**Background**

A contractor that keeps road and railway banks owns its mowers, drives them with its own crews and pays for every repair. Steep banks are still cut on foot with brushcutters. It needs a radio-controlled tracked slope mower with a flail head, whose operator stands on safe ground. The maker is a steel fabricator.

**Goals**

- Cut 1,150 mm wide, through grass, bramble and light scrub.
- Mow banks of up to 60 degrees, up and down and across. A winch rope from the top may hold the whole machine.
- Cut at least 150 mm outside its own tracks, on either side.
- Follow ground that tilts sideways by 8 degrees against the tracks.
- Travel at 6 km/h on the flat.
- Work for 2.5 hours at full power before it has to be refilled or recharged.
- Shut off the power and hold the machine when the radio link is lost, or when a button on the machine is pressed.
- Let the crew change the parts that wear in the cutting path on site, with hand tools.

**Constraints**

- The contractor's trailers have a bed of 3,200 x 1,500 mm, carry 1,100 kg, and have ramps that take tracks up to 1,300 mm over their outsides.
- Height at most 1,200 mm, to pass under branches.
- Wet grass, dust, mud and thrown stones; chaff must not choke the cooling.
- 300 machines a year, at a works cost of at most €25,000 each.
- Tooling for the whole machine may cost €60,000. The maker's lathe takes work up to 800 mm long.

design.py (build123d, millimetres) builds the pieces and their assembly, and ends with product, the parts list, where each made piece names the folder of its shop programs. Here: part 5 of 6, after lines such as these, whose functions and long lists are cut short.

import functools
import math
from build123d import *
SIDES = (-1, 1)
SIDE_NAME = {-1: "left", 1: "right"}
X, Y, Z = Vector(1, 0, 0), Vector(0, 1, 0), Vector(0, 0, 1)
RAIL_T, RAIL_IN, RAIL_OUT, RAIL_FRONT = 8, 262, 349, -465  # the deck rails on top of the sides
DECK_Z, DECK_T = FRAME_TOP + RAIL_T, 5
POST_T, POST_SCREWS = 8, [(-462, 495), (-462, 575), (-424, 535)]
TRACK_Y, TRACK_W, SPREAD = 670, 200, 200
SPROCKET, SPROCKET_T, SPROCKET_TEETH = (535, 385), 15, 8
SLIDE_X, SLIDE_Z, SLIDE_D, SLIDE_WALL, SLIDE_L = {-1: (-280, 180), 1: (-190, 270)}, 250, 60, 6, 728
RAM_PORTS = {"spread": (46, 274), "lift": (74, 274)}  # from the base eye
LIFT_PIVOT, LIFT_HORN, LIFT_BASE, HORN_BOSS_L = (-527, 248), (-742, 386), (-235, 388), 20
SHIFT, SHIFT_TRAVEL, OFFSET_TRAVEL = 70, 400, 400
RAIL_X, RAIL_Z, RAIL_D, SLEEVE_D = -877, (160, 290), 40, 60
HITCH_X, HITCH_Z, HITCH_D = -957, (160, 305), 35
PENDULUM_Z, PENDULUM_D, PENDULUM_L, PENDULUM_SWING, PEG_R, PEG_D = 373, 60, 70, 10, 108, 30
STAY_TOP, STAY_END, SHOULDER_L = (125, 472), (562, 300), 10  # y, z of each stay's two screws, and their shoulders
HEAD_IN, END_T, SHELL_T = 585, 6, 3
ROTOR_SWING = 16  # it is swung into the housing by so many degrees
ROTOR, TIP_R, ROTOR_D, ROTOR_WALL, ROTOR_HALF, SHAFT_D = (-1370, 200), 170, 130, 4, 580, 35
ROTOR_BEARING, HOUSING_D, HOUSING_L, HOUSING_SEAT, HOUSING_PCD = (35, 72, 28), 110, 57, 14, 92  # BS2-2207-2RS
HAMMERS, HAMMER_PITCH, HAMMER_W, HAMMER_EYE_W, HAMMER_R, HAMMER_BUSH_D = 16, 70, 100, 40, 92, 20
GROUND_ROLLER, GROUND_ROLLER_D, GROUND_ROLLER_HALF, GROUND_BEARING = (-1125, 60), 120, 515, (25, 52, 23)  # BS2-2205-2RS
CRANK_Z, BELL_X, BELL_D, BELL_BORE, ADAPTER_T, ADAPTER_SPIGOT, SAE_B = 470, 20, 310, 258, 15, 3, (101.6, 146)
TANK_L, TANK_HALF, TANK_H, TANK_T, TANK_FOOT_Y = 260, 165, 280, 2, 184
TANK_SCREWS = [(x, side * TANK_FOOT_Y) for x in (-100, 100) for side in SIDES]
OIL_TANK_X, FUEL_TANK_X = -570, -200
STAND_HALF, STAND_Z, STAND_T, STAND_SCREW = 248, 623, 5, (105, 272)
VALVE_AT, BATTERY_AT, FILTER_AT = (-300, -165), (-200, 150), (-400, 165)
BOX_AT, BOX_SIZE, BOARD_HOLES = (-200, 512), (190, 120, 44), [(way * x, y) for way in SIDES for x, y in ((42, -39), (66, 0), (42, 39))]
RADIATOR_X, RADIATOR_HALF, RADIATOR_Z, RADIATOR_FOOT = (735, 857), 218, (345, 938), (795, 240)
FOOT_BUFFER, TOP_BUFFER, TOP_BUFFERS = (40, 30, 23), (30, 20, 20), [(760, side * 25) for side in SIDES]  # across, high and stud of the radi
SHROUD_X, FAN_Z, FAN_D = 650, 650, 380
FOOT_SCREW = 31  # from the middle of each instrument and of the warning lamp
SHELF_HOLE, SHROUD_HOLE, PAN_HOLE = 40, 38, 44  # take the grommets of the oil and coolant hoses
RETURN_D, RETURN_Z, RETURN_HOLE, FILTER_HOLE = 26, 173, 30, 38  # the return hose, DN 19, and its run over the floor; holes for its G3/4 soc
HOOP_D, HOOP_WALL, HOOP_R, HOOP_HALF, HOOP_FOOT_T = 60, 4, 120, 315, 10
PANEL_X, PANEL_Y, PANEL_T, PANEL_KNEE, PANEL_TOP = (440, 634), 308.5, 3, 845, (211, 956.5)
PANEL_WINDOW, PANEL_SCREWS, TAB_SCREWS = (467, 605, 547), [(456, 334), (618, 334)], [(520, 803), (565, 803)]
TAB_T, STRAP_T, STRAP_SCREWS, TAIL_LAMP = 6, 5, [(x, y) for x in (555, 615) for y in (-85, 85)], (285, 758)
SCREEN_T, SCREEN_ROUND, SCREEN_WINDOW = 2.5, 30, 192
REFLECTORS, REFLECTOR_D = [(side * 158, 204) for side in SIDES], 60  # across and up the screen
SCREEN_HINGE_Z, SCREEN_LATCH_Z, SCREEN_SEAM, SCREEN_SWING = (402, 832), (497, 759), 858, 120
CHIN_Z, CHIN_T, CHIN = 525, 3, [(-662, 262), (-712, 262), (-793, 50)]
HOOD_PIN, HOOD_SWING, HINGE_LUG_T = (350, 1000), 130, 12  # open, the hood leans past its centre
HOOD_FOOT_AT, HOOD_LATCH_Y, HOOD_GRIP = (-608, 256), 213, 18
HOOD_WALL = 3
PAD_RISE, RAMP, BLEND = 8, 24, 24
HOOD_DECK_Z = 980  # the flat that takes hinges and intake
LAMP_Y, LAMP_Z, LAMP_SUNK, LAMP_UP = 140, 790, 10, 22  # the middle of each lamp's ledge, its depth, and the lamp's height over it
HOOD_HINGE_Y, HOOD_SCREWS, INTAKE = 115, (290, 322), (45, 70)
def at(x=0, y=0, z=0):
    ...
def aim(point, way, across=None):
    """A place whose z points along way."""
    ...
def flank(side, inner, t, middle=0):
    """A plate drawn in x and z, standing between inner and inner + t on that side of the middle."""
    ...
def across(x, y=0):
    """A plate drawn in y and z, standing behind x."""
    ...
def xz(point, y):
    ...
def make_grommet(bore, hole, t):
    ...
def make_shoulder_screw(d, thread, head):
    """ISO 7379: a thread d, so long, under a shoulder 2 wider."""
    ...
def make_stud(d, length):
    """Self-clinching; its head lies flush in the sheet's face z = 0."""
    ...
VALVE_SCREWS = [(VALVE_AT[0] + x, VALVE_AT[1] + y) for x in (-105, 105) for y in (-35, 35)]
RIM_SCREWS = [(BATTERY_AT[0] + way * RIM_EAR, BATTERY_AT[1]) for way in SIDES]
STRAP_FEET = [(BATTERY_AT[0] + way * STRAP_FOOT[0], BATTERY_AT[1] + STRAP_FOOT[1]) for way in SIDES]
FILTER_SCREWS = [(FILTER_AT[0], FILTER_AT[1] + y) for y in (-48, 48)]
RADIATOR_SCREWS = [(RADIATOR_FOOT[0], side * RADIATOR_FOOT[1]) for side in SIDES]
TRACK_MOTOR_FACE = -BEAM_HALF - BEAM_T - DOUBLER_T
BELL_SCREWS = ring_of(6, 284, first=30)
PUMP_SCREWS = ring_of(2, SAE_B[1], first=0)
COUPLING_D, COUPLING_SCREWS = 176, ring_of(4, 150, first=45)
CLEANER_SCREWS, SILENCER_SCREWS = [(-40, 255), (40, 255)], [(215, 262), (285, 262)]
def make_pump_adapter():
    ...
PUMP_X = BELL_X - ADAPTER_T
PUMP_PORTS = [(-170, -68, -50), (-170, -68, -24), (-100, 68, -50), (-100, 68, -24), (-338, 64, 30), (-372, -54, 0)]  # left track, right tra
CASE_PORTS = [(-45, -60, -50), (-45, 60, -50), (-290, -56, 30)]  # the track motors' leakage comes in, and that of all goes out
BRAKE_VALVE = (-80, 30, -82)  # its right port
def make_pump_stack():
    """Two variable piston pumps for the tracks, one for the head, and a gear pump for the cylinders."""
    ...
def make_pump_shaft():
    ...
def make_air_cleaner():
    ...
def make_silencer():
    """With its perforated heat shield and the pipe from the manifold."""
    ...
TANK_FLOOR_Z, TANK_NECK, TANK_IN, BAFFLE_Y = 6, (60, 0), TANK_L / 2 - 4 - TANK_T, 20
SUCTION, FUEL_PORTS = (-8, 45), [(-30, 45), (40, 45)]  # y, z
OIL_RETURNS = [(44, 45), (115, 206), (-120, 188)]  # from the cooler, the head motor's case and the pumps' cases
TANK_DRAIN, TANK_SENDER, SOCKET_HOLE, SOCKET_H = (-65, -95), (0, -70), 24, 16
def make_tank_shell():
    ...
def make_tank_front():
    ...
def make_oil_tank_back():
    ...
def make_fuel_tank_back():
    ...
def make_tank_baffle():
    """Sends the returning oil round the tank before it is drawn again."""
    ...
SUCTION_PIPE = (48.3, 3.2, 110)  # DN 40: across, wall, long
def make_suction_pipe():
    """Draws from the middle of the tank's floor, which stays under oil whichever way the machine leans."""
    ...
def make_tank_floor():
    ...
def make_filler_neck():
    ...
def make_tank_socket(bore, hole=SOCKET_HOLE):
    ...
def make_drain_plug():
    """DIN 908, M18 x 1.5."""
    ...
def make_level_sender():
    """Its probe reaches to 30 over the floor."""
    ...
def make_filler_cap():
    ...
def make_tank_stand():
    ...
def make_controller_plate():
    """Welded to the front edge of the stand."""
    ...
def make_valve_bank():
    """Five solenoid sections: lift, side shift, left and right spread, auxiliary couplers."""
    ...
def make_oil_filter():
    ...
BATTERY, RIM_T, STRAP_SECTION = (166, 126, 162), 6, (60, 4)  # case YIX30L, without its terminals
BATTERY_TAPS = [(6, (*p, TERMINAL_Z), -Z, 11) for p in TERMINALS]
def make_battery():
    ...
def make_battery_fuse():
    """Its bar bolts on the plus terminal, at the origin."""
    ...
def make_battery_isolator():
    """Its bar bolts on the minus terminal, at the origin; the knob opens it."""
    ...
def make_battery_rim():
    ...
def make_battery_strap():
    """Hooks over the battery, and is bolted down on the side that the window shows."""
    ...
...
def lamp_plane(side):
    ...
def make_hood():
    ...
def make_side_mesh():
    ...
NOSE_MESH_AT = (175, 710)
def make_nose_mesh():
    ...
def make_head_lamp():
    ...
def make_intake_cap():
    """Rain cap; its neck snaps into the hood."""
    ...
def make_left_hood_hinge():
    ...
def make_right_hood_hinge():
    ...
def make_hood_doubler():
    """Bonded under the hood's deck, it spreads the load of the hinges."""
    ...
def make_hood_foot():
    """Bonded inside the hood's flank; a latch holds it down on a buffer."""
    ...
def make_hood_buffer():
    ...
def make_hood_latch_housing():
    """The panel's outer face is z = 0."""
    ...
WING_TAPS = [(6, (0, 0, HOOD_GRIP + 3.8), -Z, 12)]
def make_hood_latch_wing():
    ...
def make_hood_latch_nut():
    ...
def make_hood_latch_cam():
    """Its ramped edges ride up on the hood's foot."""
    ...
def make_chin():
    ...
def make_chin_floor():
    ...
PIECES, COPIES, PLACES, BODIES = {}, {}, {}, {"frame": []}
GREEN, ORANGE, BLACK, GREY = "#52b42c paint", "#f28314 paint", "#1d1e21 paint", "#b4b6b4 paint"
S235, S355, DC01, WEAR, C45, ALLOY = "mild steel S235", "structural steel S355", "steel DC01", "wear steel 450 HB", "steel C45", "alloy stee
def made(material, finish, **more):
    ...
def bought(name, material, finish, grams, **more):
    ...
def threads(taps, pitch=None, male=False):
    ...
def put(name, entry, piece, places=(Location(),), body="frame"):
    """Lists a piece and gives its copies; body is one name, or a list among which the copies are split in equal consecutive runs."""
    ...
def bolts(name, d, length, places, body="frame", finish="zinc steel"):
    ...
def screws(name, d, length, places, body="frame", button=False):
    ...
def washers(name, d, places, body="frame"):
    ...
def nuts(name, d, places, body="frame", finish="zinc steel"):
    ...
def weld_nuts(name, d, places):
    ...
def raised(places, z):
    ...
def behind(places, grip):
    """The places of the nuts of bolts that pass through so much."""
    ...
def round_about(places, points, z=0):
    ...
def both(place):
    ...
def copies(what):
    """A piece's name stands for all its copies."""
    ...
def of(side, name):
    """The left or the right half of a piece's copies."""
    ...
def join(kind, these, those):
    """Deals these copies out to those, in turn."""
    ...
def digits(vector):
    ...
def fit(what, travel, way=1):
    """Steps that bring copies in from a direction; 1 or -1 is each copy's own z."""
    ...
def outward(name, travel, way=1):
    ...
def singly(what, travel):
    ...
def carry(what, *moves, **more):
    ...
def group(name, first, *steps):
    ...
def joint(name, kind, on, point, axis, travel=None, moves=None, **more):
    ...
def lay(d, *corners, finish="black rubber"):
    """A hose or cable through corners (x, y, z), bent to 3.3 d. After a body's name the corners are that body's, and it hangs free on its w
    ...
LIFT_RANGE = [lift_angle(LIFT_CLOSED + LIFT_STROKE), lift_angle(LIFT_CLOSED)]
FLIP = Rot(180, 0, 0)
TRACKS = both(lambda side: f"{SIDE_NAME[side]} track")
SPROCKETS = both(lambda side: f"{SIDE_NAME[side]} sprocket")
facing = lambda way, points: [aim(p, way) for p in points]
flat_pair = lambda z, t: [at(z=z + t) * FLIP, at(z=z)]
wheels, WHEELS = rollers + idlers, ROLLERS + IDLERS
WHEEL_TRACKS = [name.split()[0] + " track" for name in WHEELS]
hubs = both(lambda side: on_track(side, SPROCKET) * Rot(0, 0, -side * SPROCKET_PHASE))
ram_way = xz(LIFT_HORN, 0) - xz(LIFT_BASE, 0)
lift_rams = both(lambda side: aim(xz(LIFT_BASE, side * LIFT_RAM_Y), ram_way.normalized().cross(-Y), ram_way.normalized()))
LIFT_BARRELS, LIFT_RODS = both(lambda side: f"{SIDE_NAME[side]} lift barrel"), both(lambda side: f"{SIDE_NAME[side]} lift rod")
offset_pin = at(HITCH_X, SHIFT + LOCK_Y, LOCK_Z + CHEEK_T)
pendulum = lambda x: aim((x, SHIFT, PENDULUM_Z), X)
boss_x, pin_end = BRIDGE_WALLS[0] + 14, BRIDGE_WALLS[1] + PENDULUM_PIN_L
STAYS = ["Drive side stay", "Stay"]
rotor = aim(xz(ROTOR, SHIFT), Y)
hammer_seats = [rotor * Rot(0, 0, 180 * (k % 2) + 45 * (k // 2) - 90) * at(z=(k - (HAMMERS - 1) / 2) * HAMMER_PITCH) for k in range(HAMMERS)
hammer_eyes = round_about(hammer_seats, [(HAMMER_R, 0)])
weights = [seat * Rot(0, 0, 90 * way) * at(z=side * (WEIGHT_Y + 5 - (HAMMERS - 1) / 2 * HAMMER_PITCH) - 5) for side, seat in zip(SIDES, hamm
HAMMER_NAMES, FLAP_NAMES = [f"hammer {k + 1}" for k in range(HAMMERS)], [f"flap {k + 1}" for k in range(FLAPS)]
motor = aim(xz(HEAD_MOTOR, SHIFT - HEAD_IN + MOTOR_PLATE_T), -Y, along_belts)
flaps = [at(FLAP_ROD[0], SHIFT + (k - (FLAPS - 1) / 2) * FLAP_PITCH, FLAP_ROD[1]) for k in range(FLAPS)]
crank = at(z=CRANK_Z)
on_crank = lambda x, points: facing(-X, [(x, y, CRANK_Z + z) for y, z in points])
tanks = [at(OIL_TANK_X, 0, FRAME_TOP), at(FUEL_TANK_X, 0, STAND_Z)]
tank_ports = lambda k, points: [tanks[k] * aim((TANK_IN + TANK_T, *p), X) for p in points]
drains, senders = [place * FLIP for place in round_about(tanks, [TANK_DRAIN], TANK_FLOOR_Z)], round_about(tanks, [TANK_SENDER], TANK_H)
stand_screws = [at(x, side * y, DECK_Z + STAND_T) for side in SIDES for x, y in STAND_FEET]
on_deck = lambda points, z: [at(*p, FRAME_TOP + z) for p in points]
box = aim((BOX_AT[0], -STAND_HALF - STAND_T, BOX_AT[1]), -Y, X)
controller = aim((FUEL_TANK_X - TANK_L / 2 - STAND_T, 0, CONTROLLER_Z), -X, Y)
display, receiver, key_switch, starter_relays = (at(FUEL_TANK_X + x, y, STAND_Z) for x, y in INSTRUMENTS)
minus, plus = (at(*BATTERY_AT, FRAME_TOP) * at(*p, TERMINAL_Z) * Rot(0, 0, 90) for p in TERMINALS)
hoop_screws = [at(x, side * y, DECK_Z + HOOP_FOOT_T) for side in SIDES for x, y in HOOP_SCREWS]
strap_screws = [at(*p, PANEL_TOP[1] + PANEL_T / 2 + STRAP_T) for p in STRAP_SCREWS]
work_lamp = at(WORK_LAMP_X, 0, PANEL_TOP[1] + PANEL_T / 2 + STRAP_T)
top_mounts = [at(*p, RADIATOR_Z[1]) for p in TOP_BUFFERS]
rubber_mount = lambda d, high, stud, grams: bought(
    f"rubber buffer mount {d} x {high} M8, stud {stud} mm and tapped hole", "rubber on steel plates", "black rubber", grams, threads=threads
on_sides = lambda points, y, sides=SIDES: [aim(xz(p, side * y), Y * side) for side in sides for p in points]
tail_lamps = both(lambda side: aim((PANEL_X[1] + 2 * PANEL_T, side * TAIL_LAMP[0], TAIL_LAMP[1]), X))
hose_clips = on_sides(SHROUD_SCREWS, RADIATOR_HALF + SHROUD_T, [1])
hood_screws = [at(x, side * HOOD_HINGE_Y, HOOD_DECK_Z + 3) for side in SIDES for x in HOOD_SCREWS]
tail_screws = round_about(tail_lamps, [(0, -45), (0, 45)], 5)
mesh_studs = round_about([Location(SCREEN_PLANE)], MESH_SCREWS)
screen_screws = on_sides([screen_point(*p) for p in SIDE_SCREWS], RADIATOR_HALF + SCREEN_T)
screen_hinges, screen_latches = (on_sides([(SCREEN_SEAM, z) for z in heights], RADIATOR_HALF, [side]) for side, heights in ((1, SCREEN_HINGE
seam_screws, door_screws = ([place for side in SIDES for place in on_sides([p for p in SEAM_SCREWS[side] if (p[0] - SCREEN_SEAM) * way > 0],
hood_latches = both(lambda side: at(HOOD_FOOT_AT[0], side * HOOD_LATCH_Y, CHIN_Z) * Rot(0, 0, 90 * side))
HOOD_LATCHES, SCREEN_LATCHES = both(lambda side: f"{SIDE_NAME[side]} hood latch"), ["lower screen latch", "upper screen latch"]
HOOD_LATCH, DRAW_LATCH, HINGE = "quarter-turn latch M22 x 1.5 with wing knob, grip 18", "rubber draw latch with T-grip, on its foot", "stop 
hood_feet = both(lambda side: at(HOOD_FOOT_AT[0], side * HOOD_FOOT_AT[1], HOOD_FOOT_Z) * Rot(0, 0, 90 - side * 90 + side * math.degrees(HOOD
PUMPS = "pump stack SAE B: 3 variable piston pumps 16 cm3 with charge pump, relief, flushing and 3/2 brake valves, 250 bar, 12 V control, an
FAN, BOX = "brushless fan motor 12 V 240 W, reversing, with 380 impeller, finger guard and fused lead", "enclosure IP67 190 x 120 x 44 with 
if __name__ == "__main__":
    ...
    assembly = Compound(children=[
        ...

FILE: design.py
        *screws("Coupling screw", 8, 20, on_crank(56, COUPLING_SCREWS), "crankshaft"),  # Coupling screw
        *put("Pump adapter", made(S355, BLACK), make_pump_adapter(), [crank * across(PUMP_X)]),  # Pump adapter
        *bolts("Adapter bolt", 10, 30, on_crank(PUMP_X, BELL_SCREWS)),  # Adapter bolt
        *put("Pump stack", bought(PUMPS, "cast iron and aluminium", "#3a3d42 paint", 30000), make_pump_stack(), [crank]),  # Pump stack
        *put("Pump shaft", bought(PUMPS, "steel", "bright steel", 1330), make_pump_shaft(), [crank], "crankshaft"),  # Pump shaft
        *screws("Pump screw", 12, 30, on_crank(PUMP_X - 14, PUMP_SCREWS)),  # Pump screw
        *put("Air cleaner", bought("dry air cleaner 5 inch with bracket", "PP", "black plastic", 1600), make_air_cleaner(), [crank]),  # Air cleaner
        *bolts("Air cleaner bolt", 8, 20, on_crank(114, CLEANER_SCREWS)),  # Air cleaner bolt
        *put("Silencer", bought("exhaust silencer with perforated heat shield", "steel", "#232325 paint", 4200), make_silencer(), [crank]),  # Silencer
        *screws("Silencer screw", 8, 20, facing(Y, [(x, 143, CRANK_Z + z) for x, z in SILENCER_SCREWS])),  # Silencer screw
        *put("Tank shell", made(DC01, BLACK), make_tank_shell(), tanks),  # Tank shell
        *put("Tank front", made(DC01, BLACK), make_tank_front(), [place * across(-TANK_IN - TANK_T) for place in tanks]),  # Tank front
        *put("Oil tank back", made(DC01, BLACK), make_oil_tank_back(), [tanks[0] * across(TANK_IN)]),  # Oil tank back
        *put("Fuel tank back", made(DC01, BLACK), make_fuel_tank_back(), [tanks[1] * across(TANK_IN)]),  # Fuel tank back
        *put("Tank baffle", made(DC01, BLACK), make_tank_baffle(), [tanks[0] * flank(1, BAFFLE_Y, TANK_T)]),  # Tank baffle
        *put("Suction pipe", made(S235, "bright steel"), make_suction_pipe(), [tanks[0] * aim((TANK_IN - SUCTION_PIPE[2] / 2, *SUCTION), X)]),  # Suction pipe
        *put("Tank floor", made(DC01, BLACK), make_tank_floor(), raised(tanks, TANK_FLOOR_Z)),  # Tank floor
        *put("Filler neck", bought("weld-in filler neck M58 x 3", S235, "bright steel", 250, threads=threads([(58, (0, 0, 8), Z, 20)], 3, True)), make_filler_neck(), round_about(tanks, [TANK_NECK], TANK_H)),  # Filler neck
        *put("Filler cap", bought("filler cap M58 x 3 with breather and roll-over valve", "PA6", "black plastic", 70, threads=threads([(58, (0, 0, 8), Z, 20)], 3)), make_filler_cap(), round_about(tanks, [TANK_NECK], TANK_H)),  # Filler cap
        *put("Suction socket", bought("weld-in socket G1 1/4", S235, "bright steel", 110), make_tank_socket(39, 44), tank_ports(0, [SUCTION])),  # Suction socket
        *put("Return socket", bought("weld-in socket G1/2", S235, "bright steel", 50), make_tank_socket(19), tank_ports(0, OIL_RETURNS[1:])),  # Return socket
        *put("Cooler socket", bought("weld-in socket G3/4", S235, "bright steel", 65), make_tank_socket(24.5, RETURN_HOLE), tank_ports(0, OIL_RETURNS[:1])),  # Cooler socket
        *put("Fuel socket", bought("weld-in fuel hose connector, bore 6", S235, "bright steel", 85), make_tank_socket(6), tank_ports(1, FUEL_PORTS)),  # Fuel socket
        *put("Plug socket", bought("weld-in socket M18 x 1.5", S235, "bright steel", 55, threads=threads([(18, (0, 0, SOCKET_H), -Z, SOCKET_H + TANK_T)], 1.5)), make_tank_socket(18), [place for pair in zip(drains, senders) for place in pair]),  # Plug socket
        *put("Drain plug", bought("screw plug DIN 908 M18 x 1.5 with captive seal", "steel", "zinc steel", 32, threads=threads([(18, (0, 0, 0), -Z, 12)], 1.5, True)), make_drain_plug(), raised(drains, SOCKET_H)),  # Drain plug
        *put("Level sender", bought("capacitive level sender for oil and diesel, 250 long, M18 x 1.5, 12 V", "stainless steel 304", "stainless steel", 140, threads=threads([(18, (0, 0, 0), -Z, 12)], 1.5, True)), make_level_sender(), raised(senders, SOCKET_H)),  # Level sender
        *bolts("Tank bolt", 8, 16, round_about(tanks, TANK_SCREWS, TANK_T)),  # Tank bolt
        *put("Tank stand", made(S355, BLACK), make_tank_stand(), [at(FUEL_TANK_X)]),  # Tank stand
        *put("Controller plate", made(S355, BLACK), make_controller_plate(), [across(controller.position.X)]),  # Controller plate
        *weld_nuts("Stand nut", 8, behind(round_about(tanks[1:], TANK_SCREWS), STAND_T)),  # Stand nut
        *washers("Stand washer", 8, stand_screws),  # Stand washer
        *bolts("Stand bolt", 8, 16, raised(stand_screws, 1.6)),  # Stand bolt
        *put("Valve bank", bought("valve bank, open centre, 5 solenoid sections with load-holding valves, float valve on the lift, relief at 140 bar, 12 V 2.5 A, 20 l/min", "steel and aluminium", "#8d9296 paint", 7500), make_valve_bank(), on_deck([VALVE_AT], 0)),  # Valve bank
        *put("Oil filter", bought("return oil filter 60 l/min with bypass and blockage switch", "steel", "#d8d8d4 paint", 1100), make_oil_filter(), on_deck([FILTER_AT], 0)),  # Oil filter
        *screws("Deck screw", 8, 25, on_deck(VALVE_SCREWS + FILTER_SCREWS, 10)),  # Deck screw
        *put("Battery", bought("sealed AGM starter battery 12 V 30 Ah, 400 A, case YIX30L", "lead in PP", "black plastic", 9900, threads=threads(BATTERY_TAPS)), make_battery(), on_deck([BATTERY_AT], 0)),  # Battery
        *put("Battery fuse", bought("terminal fuse 40 A on its holder, for M6", "copper and PA6", "red plastic", 45), make_battery_fuse(), [plus]),  # Battery fuse
        *put("Battery isolator", bought("battery isolator 12 V 250 A with knob, for an M6 terminal", "copper and PA6", "red plastic", 90), make_battery_isolator(), [minus]),  # Battery isolator
        *bolts("Terminal bolt", 6, 12, raised([minus, plus], 3)),  # Terminal bolt
        *put("Battery rim", made(S235, "zinc steel"), make_battery_rim(), on_deck([BATTERY_AT], 0)),  # Battery rim
        *bolts("Rim bolt", 8, 20, on_deck(RIM_SCREWS, RIM_T)),  # Rim bolt
        *put("Battery strap", made(S235, "zinc steel"), make_battery_strap(), on_deck([BATTERY_AT], 0)),  # Battery strap
        *bolts("Strap bolt", 8, 25, on_deck(STRAP_FEET, RIM_T + STRAP_SECTION[1])),  # Strap bolt
        *put("Relay box", bought(BOX, "ABS", "black plastic", 240, threads=threads(CASE_TAPS)), make_relay_box(), [box]),  # Relay box
        *put("Relay box lid", bought("clear lid with gasket for enclosure 190 x 120", "PC", "clear", 95), make_relay_box_lid(), raised([box], BOX_SIZE[2] - 4)),  # Relay box lid
        *put("Relay board", made("FR4", "green board"), make_relay_board(), raised([box], BOARD_Z)),  # Relay board
        *screws("Board screw", 3, 8, round_about([box], BOARD_HOLES, BOARD_Z + 1.6)),  # Board screw
        *screws("Lid screw", 4, 12, round_about([box], LID_SCREWS, BOX_SIZE[2])),  # Lid screw
        *put("Valve controller", bought("mobile machine controller 12 V, CAN, 24 proportional outputs of 3 A, 25 A in all, IP67", "aluminium", "#8d9296 paint", 800), make_valve_controller(), [controller]),  # Valve controller
        *screws("Case screw", 5, 8, round_about([box, controller], [(-CASE_EAR, 0), (CASE_EAR, 0)], 3)),  # Case screw
        *put("Display", bought("machine display 12 V 2 W, CAN, IP67", "ABS", "#55585c plastic", 180), make_display(), [display]),  # Display
        *put("Receiver", bought("radio receiver 2.4 GHz with battery charger, 12 V 6 W, CAN and two stop relays, IP67", "ABS", "black plastic", 350), make_receiver(), [receiver]),  # Receiver
        *put("Key switch", bought("key switch 12 V 25 A in a housing, IP67", "PA6", "black plastic", 120), make_key_switch(), [key_switch]),  # Key switch
        *put("Starter relays", bought("starter and glow plug relay box 12 V, 2 x 70 A with 40 A and 50 A fuses, IP67", "PA6", "black plastic", 190), make_starter_relays(), [starter_relays]),  # Starter relays
        *screws("Instrument screw", 5, 10, round_about([display, receiver, key_switch, starter_relays, work_lamp], [(way * FOOT_SCREW, 0) for way in SIDES], 4)),  # Instrument screw
        *put("Radiator", bought("combined radiator and oil cooler, 593 x 436 x 122", "aluminium", "aluminium", 13000, threads=threads(RADIATOR_TAPS)), make_radiator()),  # Radiator
        *put("Radiator mount", rubber_mount(*FOOT_BUFFER, 95), make_rubber_mount(*FOOT_BUFFER), on_deck(RADIATOR_SCREWS, 0)),  # Radiator mount
        *bolts("Radiator bolt", 8, 16, [at(*p, RADIATOR_SOLE + 8) for p in RADIATOR_SCREWS]),  # Radiator bolt
        *put("Radiator top mount", rubber_mount(*TOP_BUFFER, 50), make_rubber_mount(*TOP_BUFFER), top_mounts),  # Radiator top mount
        *bolts("Top mount bolt", 8, 12, raised(top_mounts, TOP_BUFFER[1] + STRAP_T)),  # Top mount bolt
        *put("Fan shroud", made("galvanised steel DX51D", "zinc steel"), make_fan_shroud()),  # Fan shroud
        *put("Shroud grommet", bought("rubber grommet, bore 25, for a hole of 38 in 1.5 mm", "rubber", "black rubber", 6), make_grommet(25, SHROUD_HOLE, SHROUD_T), facing(X, [(SHROUD_X, *p) for p in COOLANT_PORTS])),  # Shroud grommet
        *put("Hose clip", bought("clip for an 8 mm hose, with a foot for M5", "PA6", "black plastic", 3), make_hose_clip(), hose_clips),  # Hose clip
        *screws("Shroud screw", 5, 12, on_sides(SHROUD_SCREWS, RADIATOR_HALF + SHROUD_T, [-1]) + raised(hose_clips, 2), button=True),  # Shroud screw
        *put("Fan motor", bought(FAN, "PA6-GF30 and steel", "black plastic", 2100, threads=threads(FAN_TAPS)), make_fan_motor(), [at(SHROUD_X, 0, FAN_Z)]),  # Fan motor
        *put("Fan impeller", bought(FAN, "PA6-GF30", "black plastic", 600), make_fan_impeller(), [at(SHROUD_X, 0, FAN_Z)], "fan"),  # Fan impeller
        *screws("Fan screw", 5, 12, facing(X, [(SHROUD_X + SHROUD_T, *p) for p in FAN_SCREWS]), button=True),  # Fan screw
        *put("Coupler block", bought("manifold block for 3 quick couplers", "aluminium", "#3a3d42 paint", 1500, threads=threads(AUX_TAPS) + threads(PORT_TAPS, 1.5)), make_coupler_block()),  # Coupler block
        *put("Quick coupler", bought("flat-face quick coupler ISO 16028 DN12, M20 x 1.5", "steel", "zinc steel", 900, threads=threads([(20, (0, 0, 0), -Z, 10)], 1.5, True)), make_quick_coupler(1), facing(-X, [tap[1] for tap in PORT_TAPS[:2]])),  # Quick coupler
        *put("Drain coupler", bought("flat-face quick coupler ISO 16028 DN6, M12 x 1.5", "steel", "zinc steel", 220, threads=threads([(12, (0, 0, 0), -Z, 10)], 1.5, True)), make_quick_coupler(0.6), facing(-X, [PORT_TAPS[2][1]])),  # Drain coupler
        *put("Multi-coupler", bought("hydraulic multi-coupler with lever, 3 lines, 250 bar", "aluminium and steel", "zinc steel", 5200, threads=threads(POST_TAPS[1])), make_multi_coupler()),  # Multi-coupler
        *screws("Post screw", 8, 20, [place * FLIP for place in on_sides(POST_SCREWS, RAIL_OUT)]),  # Post screw
        *put("Valve cover", made(DC01, GREY), make_valve_cover()),  # Valve cover
        *screws("Valve cover screw", 5, 10, on_sides(VALVE_COVER_SCREWS, BLOCK_Y + 60, [-1]), button=True),  # Valve cover screw
        *put("Stop button", bought("emergency stop button 22 mm, 40 mm head, twist release", "PA6", "red plastic", 35, threads=threads([(22, (0, 0, 0), -Z, 14)], 1, True)), make_stop_button(), facing(X, [STOP_AT])),  # Stop button
        *put("Stop contacts", bought("contact block 2 NC, 24 V 6 A, with ring nut M22 x 1", "PA6", "black plastic", 30, threads=threads([(22, (0, 0, -2), -Z, 14)], 1)), make_stop_contacts(), facing(X, [STOP_AT])),  # Stop contacts

        *put("Hoop", made(S355, ORANGE), make_hoop()),  # Hoop
        *put("Hoop foot", made(S355, ORANGE), make_hoop_foot(), flat_pair(DECK_Z, HOOP_FOOT_T)),  # Hoop foot
        *put("Hoop tab", made(S355, ORANGE), make_hoop_tab(), both(lambda side: flank(side, PANEL_Y - PANEL_T / 2 - TAB_T, TAB_T))),  # Hoop tab
        *put("Hinge lug", made(S355, ORANGE), make_hinge_lug(), both(lambda side: flank(side, HOOD_HINGE_Y + 26, HINGE_LUG_T))),  # Hinge lug
        *bolts("Hoop bolt", 12, 35, hoop_screws),  # Hoop bolt
        *nuts("Hoop nut", 12, behind(hoop_screws, HOOP_FOOT_T + RAIL_T)),  # Hoop nut
        *put("Left panel", made(S235, ORANGE), make_left_panel()),  # Left panel
        *put("Right panel", made(S235, ORANGE), make_right_panel()),  # Right panel
        *bolts("Panel bolt", 8, 12, [at(x, side * y, DECK_Z + PANEL_T) for side in SIDES for x, y in PANEL_SCREWS]),  # Panel bolt
        *screws("Tab screw", 6, 10, on_sides(TAB_SCREWS, PANEL_Y + PANEL_T / 2), button=True),  # Tab screw
        *put("Panel strap", made(S235, ORANGE), make_panel_strap(), [at(z=PANEL_TOP[1] + PANEL_T / 2)]),  # Panel strap
        *screws("Panel strap screw", 6, 16, strap_screws, button=True),  # Panel strap screw
        *nuts("Panel strap nut", 6, behind(strap_screws, STRAP_T + PANEL_T)),  # Panel strap nut
        *put("Work lamp", bought("LED warning lamp 12 V 12 W", "aluminium and PC", "#55585c plastic", 380), make_work_lamp(), [work_lamp]),  # Work lamp
        *put("Tail lamp", bought("LED tail lamp 12 V 2 W", "PC", "red plastic", 40), make_tail_lamp(), tail_lamps),  # Tail lamp
        *screws("Tail lamp screw", 5, 16, tail_screws, button=True),  # Tail lamp screw
        *nuts("Tail lamp nut", 5, behind(tail_screws, 5 + PANEL_T)),  # Tail lamp nut
        *put("Screen frame", made(DC01, ORANGE), make_screen_frame(), body="screen"),  # Screen frame
        *put("Screen mesh", made(DC01, BLACK), make_screen_mesh(), body="screen"),  # Screen mesh
        *put("Mesh stud", {"bought": "STUD M5x12", "finish": ORANGE}, make_stud(5, 12), mesh_studs, "screen"),  # Mesh stud
        *nuts("Mesh nut", 5, raised(mesh_studs, SCREEN_T + MESH_T), "screen"),  # Mesh nut
        *put("Reflector", bought("round reflector 60, self-adhesive", "acrylic", "#4a1512 plastic", 18), make_reflector(), [place * FLIP for place in round_about([Location(SCREEN_PLANE)], REFLECTORS, SCREEN_T)], "screen"),  # Reflector
        *put("Left screen side", made(DC01, BLACK), make_left_screen_side(), [flank(-1, RADIATOR_HALF - SCREEN_T, SCREEN_T)], body="screen"),  # Left screen side
        *put("Right screen side", made(DC01, BLACK), make_right_screen_side(), [flank(1, RADIATOR_HALF - SCREEN_T, SCREEN_T)], body="screen"),  # Right screen side

        *screws("Screen screw", 5, 12, screen_screws, "screen", True),  # Screen screw
        *nuts("Screen nut", 5, behind(screen_screws, 2 * SCREEN_T), "screen"),  # Screen nut
        *put("Fixed hinge leaf", bought(HINGE, "PA6-GF30", "black plastic", 25), make_fixed_hinge_leaf(), screen_hinges),  # Fixed hinge leaf
        *put("Screen hinge leaf", bought(HINGE, "PA6-GF30", "black plastic", 20), make_screen_hinge_leaf(), screen_hinges, "screen"),  # Screen hinge leaf
        *put("Latch foot", bought(DRAW_LATCH, "PA6-GF30", "black plastic", 14), make_latch_foot(), screen_latches),  # Latch foot
        *put("Latch strap", bought(DRAW_LATCH, "rubber", "black rubber", 16), make_latch_strap(), screen_latches, SCREEN_LATCHES),  # Latch strap
        *put("Latch keeper", bought("keeper for a rubber draw latch", "PA6-GF30", "black plastic", 11), make_latch_keeper(), screen_latches, "screen"),  # Latch keeper
        *screws("Seam screw", 5, 16, seam_screws, button=True),  # Seam screw
        *screws("Door screw", 5, 16, door_screws, "screen", True),  # Door screw
        *nuts("Door nut", 5, behind(door_screws, 6 + SCREEN_T), "screen"),  # Door nut
        *put("Chin floor", made(S235, BLACK), make_chin_floor(), [at(z=CHIN_Z)]),  # Chin floor
        *put("Chin", made(DC01, BLACK), make_chin(), [at(z=CHIN_Z + CHIN_T)]),  # Chin
        *put("Hood", made("ASA", "#52b42c plastic"), make_hood(), body="hood"),  # Hood
        *put("Side mesh", made(DC01, BLACK), make_side_mesh(), both(lambda side: Location(side_plane(side, PAD_RISE - HOOD_WALL - (side < 0)))), body="hood"),  # Side mesh
        *put("Nose mesh", made(DC01, BLACK), make_nose_mesh(), both(lambda side: Location(nose_plane(side, *NOSE_MESH_AT, -HOOD_WALL - (side < 0))) * Rot(0, 90 + side * 90, 0)), body="hood"),  # Nose mesh
        *put("Head lamp", bought("LED lamp strip 12 V 4 W, self-adhesive", "PC", "#3c4046 plastic", 45), make_head_lamp(), both(lambda side: Location(lamp_plane(side)) * at(0, LAMP_UP)), body="hood"),  # Head lamp
        *put("Intake cap", bought("air intake rain cap 50 mm", "PP", "black plastic", 130), make_intake_cap(), [at(*INTAKE, HOOD_DECK_Z)], body="hood"),  # Intake cap
        *put("Left hood hinge", made(S235, ORANGE), make_left_hood_hinge(), body="hood"),  # Left hood hinge
        *put("Right hood hinge", made(S235, ORANGE), make_right_hood_hinge(), body="hood"),  # Right hood hinge
        *put("Hood doubler", made(S235, BLACK), make_hood_doubler(), [at(z=HOOD_DECK_Z - HOOD_WALL - 2)], "hood"),  # Hood doubler
        *screws("Hood screw", 6, 16, hood_screws, "hood", True),  # Hood screw
        *nuts("Hood nut", 6, behind(hood_screws, 3 + HOOD_WALL + 2), "hood"),  # Hood nut
        *put("Hinge bolt", bought("shoulder screw ISO 7379 10 x 10, M8", "steel", "blackened steel", 20, threads=threads([(8, (0, 0, -SHOULDER_L), -Z, 13)], male=True)), make_shoulder_screw(8, 13, 7), behind(on_sides([HOOD_PIN], HOOD_HINGE_Y + 26), SHOULDER_L)),  # Hinge bolt
        *put("Hood foot", made(S235, BLACK), make_hood_foot(), hood_feet, body="hood"),  # Hood foot
        *put("Hood buffer", bought("self-adhesive rubber buffer 20 x 14", "rubber", "black rubber", 4), make_hood_buffer(), both(lambda side: at(HOOD_FOOT_AT[0], side * (HOOD_FOOT_AT[1] + 8), CHIN_Z + CHIN_T))),  # Hood buffer
        *put("Hood latch housing", bought(HOOD_LATCH, "zinc", "black plastic", 35, threads=threads([(22, (0, 0, 0), Z, 17)], 1.5, True)), make_hood_latch_housing(), hood_latches),  # Hood latch housing
        *put("Hood latch wing", bought(HOOD_LATCH, "zinc", "black plastic", 45, threads=threads(WING_TAPS)), make_hood_latch_wing(), hood_latches, HOOD_LATCHES),  # Hood latch wing
        *put("Hood latch nut", bought("panel nut M22 x 1.5", "steel", "zinc steel", 10, threads=threads([(22, (0, 0, 0), Z, 5)], 1.5)), make_hood_latch_nut(), raised(hood_latches, CHIN_T)),  # Hood latch nut
        *put("Hood latch cam", bought("cam 45 with an 8 mm square, for a quarter-turn latch", "steel", "zinc steel", 28), make_hood_latch_cam(), raised(hood_latches, HOOD_GRIP), HOOD_LATCHES),  # Hood latch cam
        *bolts("Cam bolt", 6, 10, raised(hood_latches, HOOD_GRIP + 4), HOOD_LATCHES),  # Cam bolt
    ])

    each = lambda name, k: COPIES[name][k]
    plates = {side: [f"{SIDE_NAME[side].title()} {where} plate-1" for where in ("inner", "outer")] for side in SIDES}
    inner_plates, outer_plates = ([plates[side][k] for side in SIDES] for k in (0, 1))
    lift_plates, end_plates, tank_backs = ["Left lift plate", "Right lift plate"], ["Left end plate", "Right end plate"], ["Oil tank back", "Fuel tank back"]

    joins = [
        # MAG welds; the weld nuts are projection-welded
        *join("weld", "Frame side", "Floor pan"), *join("weld", "Frame side", "Cross wall"), *join("weld", "Anchor lug", "Cross wall"),
        *(pair for side in copies("Frame side") for pair in join("weld", ["Anchor lug", "Guide tube", "Bumper", "Front deck", "Rear shelf"], side)),
        *join("weld", "Floor nut", "Floor pan"), *join("weld", "Deck nut", "Front deck"), *join("weld", "Shelf nut", "Rear shelf"), *join("weld", "Stand nut", "Tank stand"), *join("weld", "Tow boss", "Bumper"),
        *join("weld", "Lift saddle", "Deck rail"), *(pair for tube in COPIES["Guide tube"][::2] for pair in join("weld", "Lift saddle", tube)), *join("weld", "Hoop gusset", "Deck rail"), *join("weld", "Hoop gusset", "Frame side"),
        *join("weld", "Deck rail", "Frame side"), *join("weld", "Lift lug", "Deck rail"), *join("weld", "Post", "Deck rail"),
        *(pair for row in (inner_plates, outer_plates) for name in ("Beam floor", "Beam lid", "Beam web", "Tension wall", "Slide", "Axle", "Stub axle") for pair in join("weld", name, row)),
        *join("weld", "Guide skid", "Beam floor"), *join("weld", "Rod lug", inner_plates), *join("weld", "Motor doubler", inner_plates), *join("weld", "Roller bar", outer_plates), *join("weld", "Roller guard", "Roller bar"),
        *join("weld", "Cover spacer", outer_plates), *join("weld", "Slide cap", "Slide"),
        *join("weld", "Torsion tube", lift_plates), *join("weld", "Horn boss", lift_plates), *join("weld", "Pivot boss", lift_plates),
        *join("weld", ["Carriage sleeve", "Carriage rib", "Carriage flange", "Hitch lug"], "Carriage plate"), *join("weld", "Carriage sleeve", "Carriage rib"),
        *join("weld", ["Console cheek", "Pendulum boss"], "Console plate"), *join("weld", ["Console cheek", "Pendulum boss", "Lock plate"], "Console web"), *join("weld", "Console cheek-2", "Lock plate"),
        *join("weld", [end_plates, "Bridge back", "Bridge web", "Bridge side"], "Head shell"), *join("weld", "Bridge side", "Bridge back"), *join("weld", "Bridge side", "Bridge cover"),
        *join("weld", "Pendulum pin", ["Bridge back", "Bridge web"]), *join("weld", "Stop peg", "Bridge back"), *join("weld", "Stay tab", end_plates), *join("weld", "Skid shoe", "Skid"),
        *join("weld", ["Rotor disc", "Rotor collar"], "Rotor shaft"), *join("weld", ["Rotor disc", "Rotor collar", "Hammer lug", "Balance weight"], "Rotor tube"),
        *join("weld", "Roller end", "Ground roller"), *join("weld", "Roller stub", "Roller bracket"),
        *(pair for name in ("Tank front", tank_backs, "Tank floor", "Filler neck") for pair in join("weld", name, "Tank shell")),
        *join("weld", ["Suction socket", "Suction pipe", "Return socket", "Cooler socket", "Tank baffle"], tank_backs[0]), *join("weld", "Fuel socket", tank_backs[1]),
        *join("weld", COPIES["Plug socket"][::2], "Tank floor"), *join("weld", COPIES["Plug socket"][1::2], "Tank shell"), *join("weld", "Controller plate", "Tank stand"), *join("weld", "Belt deflector", "Belt cover"),
        *join("weld", ["Chin", "Tank shell-1"], "Chin floor"), *join("weld", ["Hoop foot", "Hoop tab", "Hinge lug"], "Hoop"),
        *join("press", "Plug pin", "Slide"), *join("press", "Mesh stud", "Screen frame"), *join("press", "Bumper plug", "Bumper"), *join("press", "Idler axle", "Tension block"),
        *join("press", "Wheel outer ring", ["Track roller", "Idler wheel"]), *join("press", "Hub cap", ["Track roller", "Idler wheel"]),
        *join("press", "Pivot bush", "Pivot boss"), *join("press", "Carriage bush", "Carriage sleeve"), *join("press", "Pendulum bush", "Pendulum boss"),
        *join("press", "Rotor seal", "Bearing housing"), *join("press", "Roller outer ring", "Roller end"), *join("press", "Roller seal", "Roller end"),
        *join("press", "Rotor outer ring", "Bearing housing"),  # the seats are J7, in which the right ring can still creep to its place
        *join("glue", ["Side mesh", "Nose mesh", "Head lamp", "Hood foot", "Hood doubler"], "Hood"), *join("glue", "Hood buffer", "Chin floor"), *join("snap", "Intake cap", "Hood"),
        *join("glue", "Reflector", "Screen mesh"),
        *join("rests", "Hitch pin", "Hitch bar"), *join("rests", "Linch pin", "Horn pin"),  # besides its weight, a sprung ball or ring keeps each one in
    ]

    # The front idlers are set with a grease gun, the head's motor, its roller and its skids with a spanner; they have no joints
    joints = [
        *(joint(f"{SIDE_NAME[side]} spread", "slide", "frame", (0, side * TRACK_Y, SLIDE_Z), Y * side, [-SPREAD, 0], f"{SIDE_NAME[side]} track") for side in SIDES),
        *(joint(name, "hinge", track, place.position, -Y) for name, track, place in zip(SPROCKETS + WHEELS, TRACKS + WHEEL_TRACKS, hubs + wheels)),
        joint("lift", "hinge", "frame", xz(LIFT_PIVOT, 0), Y, LIFT_RANGE),
        *(joint(name, "hinge", "frame", place.position, Y) for name, place in zip(LIFT_BARRELS, lift_rams)),
        *(joint(name, "slide", barrel, place.position, ram_way.normalized()) for name, barrel, place in zip(LIFT_RODS, LIFT_BARRELS, lift_rams)),
        joint("side shift", "slide", "lift", (RAIL_X, SHIFT, RAIL_Z[1]), Y, [-SHIFT_TRAVEL / 2 - SHIFT, SHIFT_TRAVEL / 2 - SHIFT], "carriage"),
        joint("hand offset", "slide", "carriage", (HITCH_X, SHIFT, HITCH_Z[1]), Y, [-OFFSET_TRAVEL / 2, OFFSET_TRAVEL / 2], "console", holds_by=["Offset pin-1", "Hitch bar-2"], after={"offset pin": 65}),
        joint("offset pin", "slide", "console", offset_pin.position, Z, [0, 65], comes_out=True),
        joint("pendulum", "hinge", "console", pendulum(boss_x).position, X, [-PENDULUM_SWING, PENDULUM_SWING], "head", after={"lift": 15}),
        joint("head motor", "hinge", "head", motor.position, Y),
        joint("rotor", "hinge", "head", rotor.position, Y),
        *(joint(name, "hinge", "rotor", place.position, Y, slack=True) for name, place in zip(HAMMER_NAMES, hammer_eyes)),
        joint("ground roller", "hinge", "head", xz(GROUND_ROLLER, SHIFT), -Y),
        *(joint(name, "hinge", "head", place.position, Y, slack=True) for name, place in zip(FLAP_NAMES, flaps)),
        joint("crankshaft", "hinge", "frame", crank.position, X),
        joint("fan", "hinge", "frame", (SHROUD_X, 0, FAN_Z), X),
        *(joint(name, "hinge", "frame", place.position, Z * side, [0, 90]) for name, place, side in zip(HOOD_LATCHES, hood_latches, SIDES)),
        joint("hood", "hinge", "frame", xz(HOOD_PIN, 0), Y, [0, HOOD_SWING], holds_by=["Hood latch cam-1", "Hood foot-1"], after=dict.fromkeys(HOOD_LATCHES, 90)),
        *(joint(name, "hinge", "frame", (place * at(LATCH_PIVOT[0], 0, LATCH_PIVOT[1])).position, -Z, [0, 90]) for name, place in zip(SCREEN_LATCHES, screen_latches)),
        joint("screen", "hinge", "frame", (screen_hinges[0] * at(KNUCKLE[0], 0, KNUCKLE[1])).position, Z, [0, SCREEN_SWING], holds_by=["Latch strap-1", "Latch keeper-1"], after=dict.fromkeys(SCREEN_LATCHES, 90)),
    ]

    def track_unit(side):
        """One track frame is welded up, and gets its tensioner, wheels and drive."""
        out, own, name = Y * side, lambda piece: of(side, piece), SIDE_NAME[side]
        at_wheels = lambda piece: [copy for copy, track in zip(COPIES[piece], WHEEL_TRACKS) if track.startswith(name)]
        steps = group(f"{name} tensioner", own("Track tensioner"), fit(own("Tension block"), 30, -X))
        hub_steps = []
        for copy, outer, inner, clip in zip(own("Track roller") + own("Idler wheel"), *map(at_wheels, ("Wheel outer ring", "Wheel inner ring", "Wheel circlip"))):
            steps += group(copy.lower(), copy, fit([outer, inner], 45), fit(clip, 20))
            hub_steps += fit("@" + copy.lower(), 45, PLACES[copy].z_axis.direction)
        return steps + group(
            f"{name} track frame", plates[side][0], fit(own("Motor doubler"), 20, -out), fit(own("Beam floor"), 60, out), fit(own("Tension wall") + own("Beam web"), 60, out),
            fit(plates[side][1], 60, out), fit(own("Beam lid"), 280, Z), fit(own("Guide skid"), 40, -Z),
            fit(own("Axle") + own("Stub axle"), 120, out), fit(own("Slide"), 80, -out), fit(own("Slide cap"), 15), fit(own("Rod lug"), 40, -out), fit(own("Roller bar") + own("Cover spacer"), 70, out), fit(own("Roller guard"), 40, out),
            fit(own("Slide bush"), 400, -out), fit(own("Slide plug"), 40), fit(own("Plug pin"), 65),
            fit(f"@{name} tensioner", 420, -X), fit(own("Grease valve"), 20), fit(own("Idler axle"), 120, out), fit(own("Tension lock"), 26), hub_steps, fit(at_wheels("Axle circlip"), 20), fit(at_wheels("Hub cap"), 15),
            fit(own("Track motor") + own("Track hub"), 40, -out), fit(own("Track motor bolt"), 28), carry(own("Sprocket"), out * 8, Z * 150), fit(own("Sprocket bolt"), 35))

    chin = [*fit("Chin floor", 130, -X), *fit("Chin", 80), *fit("Hood buffer", 10), *fit(["Hood latch housing", "Hood latch wing"], 30, -1), *fit("Hood latch nut", 25)]

    def tank(k):
        own = lambda piece: each(piece, k)
        return group(("oil tank", "fuel tank")[k], own("Tank shell"), fit(own("Tank front"), 20, -X), fit(tank_backs[k], 20, X), [] if k else fit(["Tank baffle", "Suction pipe"], 170, -Z), fit(own("Tank floor"), 20, -Z), fit(own("Filler neck"), 10),
                     fit("Fuel socket" if k else ["Suction socket", "Return socket", "Cooler socket"], 10), fit(of(SIDES[k], "Plug socket"), 10), [] if k else chin,
                     fit([own("Filler cap"), own("Drain plug")], 30), fit(own("Level sender"), 270))

    def roller_side(side):
        return group(f"{SIDE_NAME[side]} roller bracket", of(side, "Roller bracket"), fit(of(side, "Roller stub"), 15, -1))

    swung = Y.rotate(Axis.X, -ROTOR_SWING)
    order = [
        {"put": ["Floor pan-1"]}, *fit("Floor nut", 10), *fit("Cross wall", 150, Z), *fit("Anchor lug", 40, -X), *outward("Frame side", 30), *fit(["Guide tube", "Bumper"], 720, Y), *fit("Tow boss", 70),
        *group("deck", "Front deck", fit("Deck nut", 10)), *group("shelf", "Rear shelf", fit("Shelf nut", 10)), *fit("@deck", 20, Z), *fit("@shelf", 20, Z),
        *fit("Lift saddle", 40, Z), *outward("Hoop gusset", 20), *fit("Deck rail", 20, Z), *fit("Lift lug", 20, Z), *outward("Post", 20),
        *fit(["Shelf grommet", "Pan grommet"], 15), *fit("Tow channel", 20, X), *fit("Tow bolt", 60), *fit("Tow pin", 80), *fit("Tow pin circlip", 15, -1), *fit("Bumper plug", 30),
        *(step for side in SIDES for step in fit(of(side, "Spread barrel") + of(side, "Spread rod"), 400, Y * side)),
        *fit(["Cylinder pin-1", "Cylinder pin-3"], 55), *fit(["Cylinder pin circlip-1", "Cylinder pin circlip-3"], 15, -1),
        *track_unit(-1), *track_unit(1), *fit("@left track frame", 420, -Y), *fit("@right track frame", 420, Y), *fit("Bush screw", 12),
        *fit(["Cylinder pin-2", "Cylinder pin-4"], 55), *fit(["Cylinder pin circlip-2", "Cylinder pin circlip-4"], 15, -1),
        {"put": copies("Track"), "in_place": "wound"},  # levered on with the grease let out and the idlers 45 back, which frees 90 of track
        *outward("Track cover", 30), *fit("Cover washer", 10), *fit("Cover bolt", 25),

        # The lift frame is welded in a jig, with one bar through both pivot bosses and, in the rails' places, two gauge bars that are 0.2 longer than the rails.
        *group("lift frame", "Torsion tube", fit(lift_plates[0], 20, -Y), fit(lift_plates[1], 20, Y), fit("Pivot boss", 70), fit("Horn boss", 15, -1),
               fit(COPIES["Pivot bush"][::2], 30, -1), fit(COPIES["Pivot bush"][1::2], 30)),
        *group("carriage", "Carriage plate", fit("Carriage rib", 40, X), fit("Carriage sleeve", 200, Y), fit("Carriage flange", 70, X), fit("Hitch lug", 30, -X), fit("Carriage bush", 50),
               fit(["Shift barrel", "Shift rod"], 320, Y), fit("Shift barrel screw", 25), fit("Shift rail", 520, Y),
               fit("@lift frame", 90, X), fit(["Rail bolt", "Shift rod bolt"], 40)),
        *carry("@carriage", X * -250), *fit("Pivot pin", 90), *fit("Pivot circlip", 15, -1),
        *(step for side in SIDES for step in fit(of(side, "Lift barrel") + of(side, "Lift rod"), 90, Z)),
        *fit([COPIES["Cylinder pin"][4:], "Horn pin"], 70), *fit(COPIES["Cylinder pin circlip"][4:], 15, -1), *fit("Linch pin", 40),

        *group("power unit", ["Engine", "Crankshaft"], fit("Pump coupling", 60, -X), fit("Coupling screw", 45), fit("Pump adapter", 20, -X), fit("Adapter bolt", 35),
               fit(["Pump stack", "Pump shaft"], 70, -X), fit("Pump screw", 32), fit("Air cleaner", 40, -X), fit("Air cleaner bolt", 25), fit("Silencer", 40, Y), fit("Silencer screw", 170)),
        *fit("Engine mount", 35), *fit("Mount bolt", 15),
        *fit("@power unit", 120, Z), *fit("Engine washer", 10), *fit("Engine bolt", 30),
        *fit(["Valve bank", "Oil filter", "Battery rim"], 30), *fit(["Deck screw", "Rim bolt"], 30),
        *tank(0), *fit("@oil tank", 150, Z), *singly(of(-1, "Tank bolt"), 20),
        *group("relay box", "Relay box", fit("Relay board", 40), fit("Board screw", 35), fit("Relay box lid", 10), fit("Lid screw", 15)),
        *group("stand", "Tank stand", fit("Stand nut", 10), fit("Controller plate", 20, -X)), *fit("@stand", 320, Z), *fit("Stand washer", 10), *fit("Stand bolt", 20), *tank(1), *fit("@fuel tank", 30, Z), *fit(of(1, "Tank bolt"), 20),
        *fit("@relay box", 20, -Y), *fit("Valve controller", 20), *fit("Case screw", 12), *fit(["Display", "Receiver", "Key switch", "Starter relays"], 20), *fit(COPIES["Instrument screw"][:8], 12),
        *group("fan", "Fan shroud", fit("Shroud grommet", 15, -1), fit(["Fan motor", "Fan impeller"], 60, -X), fit("Fan screw", 20)),
        *group("cooler", "Radiator", fit("@fan", 50, -X), fit("Hose clip", 10), fit("Shroud screw", 15), fit("Radiator top mount", 25)),
        *fit("Radiator mount", 30), *fit("@cooler", 650, Z), *fit("Radiator bolt", 30),
        *fit("Coupler block", 20, -Y), *fit("Multi-coupler", 20, Y), *fit("Post screw", 25), *fit(["Quick coupler", "Drain coupler"], 15),
        *group("valve cover", "Valve cover", fit("Stop button", 20), fit("Stop contacts", 20, -1)), *fit("@valve cover", 70, -Y), *fit("Valve cover screw", 15),
        *carry("Battery", Z * 107, Y * 380), *carry("Battery strap", Z * 100, Y * 380), *carry("Strap bolt", Z * 150, Y * 300), *fit(["Battery fuse", "Battery isolator"], 10), *fit("Terminal bolt", 15),  # over the lift cylinder, as in service
        *group("hoop", "Hoop", fit("Hoop foot", 20, -Z), fit("Hoop tab", 20, X), fit("Hinge lug", 20, -X)),
        *group("hood", "Hood", fit("Side mesh-1", 10, -1), fit("Side mesh-2", 10), fit("Nose mesh-1", 10, -1), fit("Nose mesh-2", 10), fit("Head lamp", 30), outward("Hood foot", 20, -1),
               fit("Intake cap", 20), fit(["Left hood hinge", "Right hood hinge"], 20), fit("Hood doubler", 20, -1), fit("Hood screw", 20), fit("Hood nut", 15)),
        *fit("@hoop", 720, Z), *singly("Hoop bolt", 40), *(step for side in SIDES for step in carry(of(side, "Hoop nut"), Z * -20, Y * side * 80)),
        *carry("@hood", X * -60, Z * 500, turn={"at": digits(xz(HOOD_PIN, 0)), "axis": [0, 1, 0], "angle": 12}), *fit("Hinge bolt", 28),
        *(step for copy in copies(["Hood latch cam", "Cam bolt"]) for step in carry(copy, Z * 15, X * 60, Z * -110)),  # fitted with the hood open, and turned over its feet afterwards
        *fit("Left panel", 120, -Y), *fit("Right panel", 120, Y), *fit("Panel bolt", 15), *fit("Tab screw", 15), *fit("Panel strap", 20), *fit(["Panel strap screw", "Top mount bolt"], 20),
        *(step for copy, (x, _) in zip(COPIES["Panel strap nut"], STRAP_SCREWS) for step in carry(copy, Z * -12, X * (PANEL_X[1] + 8 - x))),
        *fit("Work lamp", 20), *fit(COPIES["Instrument screw"][8:], 12), *fit("Tail lamp", 15), *fit("Tail lamp screw", 20), *singly("Tail lamp nut", 12),
        *group("screen", "Screen frame", fit("Mesh stud", 15, -1), carry("Screen mesh", X * -32, Y * 460), fit("Mesh nut", 12), fit("Reflector", 15), fit(["Left screen side", "Right screen side"], 160, -X),
               fit("Screen screw", 15), fit("Screen nut", 12), fit(["Fixed hinge leaf", "Screen hinge leaf"], 15), fit("Latch keeper", 15), fit("Door screw", 20), fit("Door nut", 12)),
        *fit("@screen", 50, X), *fit(["Latch foot", "Latch strap"], 25), *fit("Seam screw", 20), *fit("Belly guard", 20, -1), *fit("Guard bolt", 20),

        *(step for k in range(HAMMERS) for step in group(f"hammer {k + 1} with bush", each("Hammer", k), fit(each("Hammer bush", k), 45))),
        # The welded rotor is straightened between its bearing seats to 0.05. The hammers' pull bows its tube, so it is balanced at 2,800 rpm with its hammers
        # bolted on, in two planes to grade G6.3 of ISO 21940. The hammers come off while its weights are welded on and it is coated.
        # Hammers and their bolts are fitted in sets that are matched by weight. The end bolts of rotor and motor go in with threadlocker; the keys take the torque.
        *group("rotor", "Rotor shaft", fit("Rotor disc", 680, Y), fit("Rotor collar", 160, -1), fit("Rotor tube", 1200, Y),
               [step for k, seat in enumerate(hammer_seats) for step in fit(COPIES["Hammer lug"][2 * k:2 * k + 2], 30, seat.x_axis.direction)],
               [step for copy, place in zip(COPIES["Balance weight"], weights) for step in fit(copy, 20, place.x_axis.direction)],
               [step for k, seat in enumerate(hammer_seats) for step in fit(f"@hammer {k + 1} with bush", 50, seat.x_axis.direction)], singly("Hammer bolt", 85), fit("Hammer nut", 30),
               fit("Rotor seal", 130, -1), fit("Bearing housing", 130, -1), [step for side in SIDES for step in fit(of(side, "Rotor outer ring") + of(side, "Rotor inner ring"), 115, -1)],
               fit("Housing circlip", 95, -1), fit("Rotor end washer-2", 20), fit("Rotor end bolt-2", 35)),
        *roller_side(-1), *roller_side(1),
        *group("ground roller", "Ground roller", fit("Roller end", 20), [step for side in SIDES for step in fit(of(side, "Roller outer ring") + of(side, "Roller inner ring"), 50)], fit("Roller circlip", 25), fit("Roller seal", 15),
               fit("@left roller bracket", 55, -Y), fit("@right roller bracket", 55, Y)),
        *group("flaps", "Flap rod", [step for copy in copies("Flap") for step in fit(copy, 1180, Y)]),
        *group("motor", "Motor plate", fit(["Head motor", "Head motor shaft"], 100, Y), fit("Motor screw", 30)),
        *group("belt cover", "Belt cover", fit("Belt deflector", 20, -1), fit("Cover plug", 10, -1)),
        *(step for side in SIDES for step in group(f"{SIDE_NAME[side]} skid", of(side, "Skid"), fit(of(side, "Skid shoe"), 40, -Z))),
        *group("console", "Console plate", fit("Pendulum boss", 90, X), fit("Console cheek", 20, X), fit("Console web", 90, X), fit("Lock plate", 70, X), fit("Pendulum bush-1", 45, -1), fit("Pendulum bush-2", 45), fit("Slide pad", 15)),
        *group("head", "Head shell", fit(end_plates[0], 20, -Y), fit(end_plates[1], 20, Y), fit("Bridge back", 20, X), fit("Bridge web", 20, Z), fit("Pendulum pin", 120, X), fit("Stop peg", 20),
               outward("Bridge side", 20), fit("Bridge cover", 20), fit("Stay tab", 40, Z), fit("Counter blade", 30, -1), fit("Wear liner", 30, -1), fit("Blade bolt", 25), fit("Blade nut", 20),
               carry("@rotor", swung * 110, Z * -400, turn={"at": [ROTOR[0], SHIFT - HEAD_IN, ROTOR[1] + HOUSING_D / 2], "axis": [1, 0, 0], "angle": -ROTOR_SWING}),
               fit("Bearing plate", 80), fit(["Housing bolt", "Bearing plate bolt"], 25), fit("@ground roller", 150, -Z), fit("Roller washer", 10), fit("Roller bolt", 35), singly("Roller nut", 20),
               fit("@flaps", 200, -Z), fit("Flap rod washer", 10), fit("Flap rod bolt", 30), fit("@motor", 100, Y), fit("Slot washer", 10), fit("Slot bolt", 25),
               fit("Pulley spacer", 90, -Y), fit(["Rotor key", "Motor key"], 10), fit(["Rotor pulley", "Motor pulley"], 60), fit(["Rotor end washer-1", "Motor end washer"], 10), fit(["Rotor end bolt-1", "Motor end bolt"], 25),
               [{"put": copies("V-belt"), "in_place": "wound"}],  # laid in while the motor is slid toward the rotor
               fit("@belt cover", 90, -Y), fit("Belt cover washer", 10), fit("Belt cover bolt", 15),
               fit("@left skid", 40, -Y), fit("@right skid", 40, Y), fit("Skid washer", 10), singly("Skid bolt", 50), fit("Skid nut", 20),
               fit("Thrust washer", 100), fit("@console", 100, X), fit("Pendulum washer", 10), fit("Pendulum bolt", 40), fit(STAYS, 30), fit("Stay bolt", 30)),
        *fit("@head", 150, -X), *fit("Hitch bar", 720, Y), *singly(["Hitch pin", "Offset pin"], 65),
    ]

    # Supply: the 12 V battery, behind its isolator, and the 40 A alternator feed the starter (150 A, unfused), the fan (20 A, with a 30 A fuse in its lead) and the
    # starter relays (solenoid 30 A on a 40 A fuse, glow plugs 30 A on a 50 A fuse). A 40 A fuse on the battery's terminal feeds the relay board by 6 mm2.
    # Logic rail, 12 V 2 A, fuse F4 5 A: the key switch feeds receiver, controller, display, senders and the relays' coils. Lamps, 2 A: fuse F2 5 A and relay K3.
    # Stop rail, 12 V, fuse F1 30 A, through the 30 A relays K1 and K2 in series: the fuel solenoid (1.2 A, fuse F3 3 A) and all outputs of the controller. Mowing
    # takes 8.2 A, and 20.7 A with all five sections of the valve bank at work. Each relay is held in by its own contact of the stop button and its own stop relay
    # of the receiver, K1 on the plus side and K2 on the minus side, so that a chafed lead blows fuse F5. When either drops, the engine stops, the pumps centre and
    # the springs apply both track brakes. The controller reads the rail behind each relay: after a stop both stay out until the transmitter's start button is
    # pressed, and are then closed in turn, which finds a welded contact.
    # Controller: three pump controls (1.5 A each) and the brake valve (2.5 A) by the pump loom; lift, float, shift, spread and auxiliary valves (2.5 A each) by the
    # valve loom; the fan's speed and direction; both starter relays; K3. It reads the receiver and feeds the display by CAN, reads the two level senders, and oil
    # pressure, coolant and oil temperature by its sensor loom. The brake valve lets the charge pressure off both brakes whenever the sticks are centred.
    # Hydraulics: each track motor has its own pump, set to 210 bar, and the head a third, at 250 bar, whose oil returns by filter and cooler. The track loops are
    # flushed with that cooled oil; it leaves them, with the motors' leakage, by the pumps' cases and their drain to the tank. The gear pump feeds the valve bank
    # at 140 bar. When the head motor's supply pressure falls, the brake valve at its outlet throttles it, and so stops the rotor.
    # The hoses to the head and to the shift cylinder lie in loose loops, tied nowhere: 1,440 to 1,490 long where 1,330 to 1,380 are needed, and 570 where 330 are.
    # Hoses and leads are drawn without their fittings and ties, and the head's hoses with all their slack in one wide bow
    gland = lambda way, k, up=0: [(box * at(way * x, GLANDS[k] + up, GLAND_Z)).position for x in (BOARD_SIZE[0] / 2 - 2, BOX_SIZE[0] / 2 + 58)]
    mouth = lambda k: (controller * at(12 * (k - 5), BOX_SIZE[1] / 2 + 10, 18)).position
    socket = lambda k, z, *ys: [mouth(k), *((mouth(k).X, y, z) for y in (mouth(k).Y, *ys))]
    pump, case = ([Vector(p) + Z * CRANK_Z for p in ports] for ports in (PUMP_PORTS, CASE_PORTS))
    brake = lambda y: (BRAKE_VALVE[0], y, CRANK_Z + BRAKE_VALVE[2])
    ram_port = lambda ram, kind, k, out: (ram * at(RAM_PORTS[kind][k], 0, 35 + out)).position
    into_lift_ram = lambda side, k: [LIFT_BARRELS[side > 0], *(ram_port(lift_rams[side > 0], "lift", k, out) + Vector((-24, 60)[k], -side * 38) * back for out, back in ((37, 1), (37, 0), (0, 0)))]
    into_motor = lambda side, x, up: [TRACKS[side > 0], *((SPROCKET[0] + x, side * (TRACK_Y + TRACK_MOTOR_FACE - 160 - back), SPROCKET[1] + 44 + z) for z, back in ((up, up + 10), (up, 0), (0, 0)))]
    head_port = lambda x, y, z: (motor * at(x, y, z)).position
    head_loop = Edge.make_spline([Vector(p) for p in ((-700, 405, 618), (-900, 470, 560), (-1130, 535, 455), (-1275, 280, 440), (-1200, -170, 452))], tangents=[-X, -Y])
    loop_at = lambda f, inward, up: digits(head_loop @ f + Z.cross(head_loop % f).normalized() * inward + Z * up)
    in_sleeve = lambda *aside: [[body, loop_at(f, *aside), digits(head_loop % f)] for body, f in (("frame", 0), ("carriage", 0.2), ("head", 0.4), ("head", 0.6), ("head", 0.8), ("head", 1))]
    lamp_lead = lambda side, back, aside: (Location(lamp_plane(side)) * at(0, LAMP_UP)).position + Vector(back, aside, 0)
    red = functools.partial(lay, finish="red plastic")
    cables = [
        *(lay(19, pump[k + side + 1], (pump[side + 1].X, side * 215, pump[k].Z), (505 + 30 * k, side * 215, pump[k].Z), *into_motor(side, 14 * (2 * k - 1), 66)) for side in SIDES for k in (0, 1)),
        *(lay(9, brake(side * BRAKE_VALVE[1]), brake(side * 215), (480, *brake(side * 215)[1:]), *into_motor(side, -33, 50)) for side in SIDES),
        *(lay(9, case[side > 0], (case[0].X, side * 192, case[0].Z), (575, side * 192, case[0].Z), *into_motor(side, 33, 50)) for side in SIDES),
        lay(16, case[2], (case[2].X, OIL_RETURNS[2][0], case[2].Z), (-428, OIL_RETURNS[2][0], case[2].Z)),
        lay(18, pump[4], (-340, 110, pump[4].Z), (-342, 190, 540), (-342, 405, 540), (-404, 405, 540)),
        lay(RETURN_D, (-404, 425, 510), (-316, 425, 510), (-316, 312, 510), (FILTER_AT[0] + 13, FILTER_AT[1] + 22, 478)),
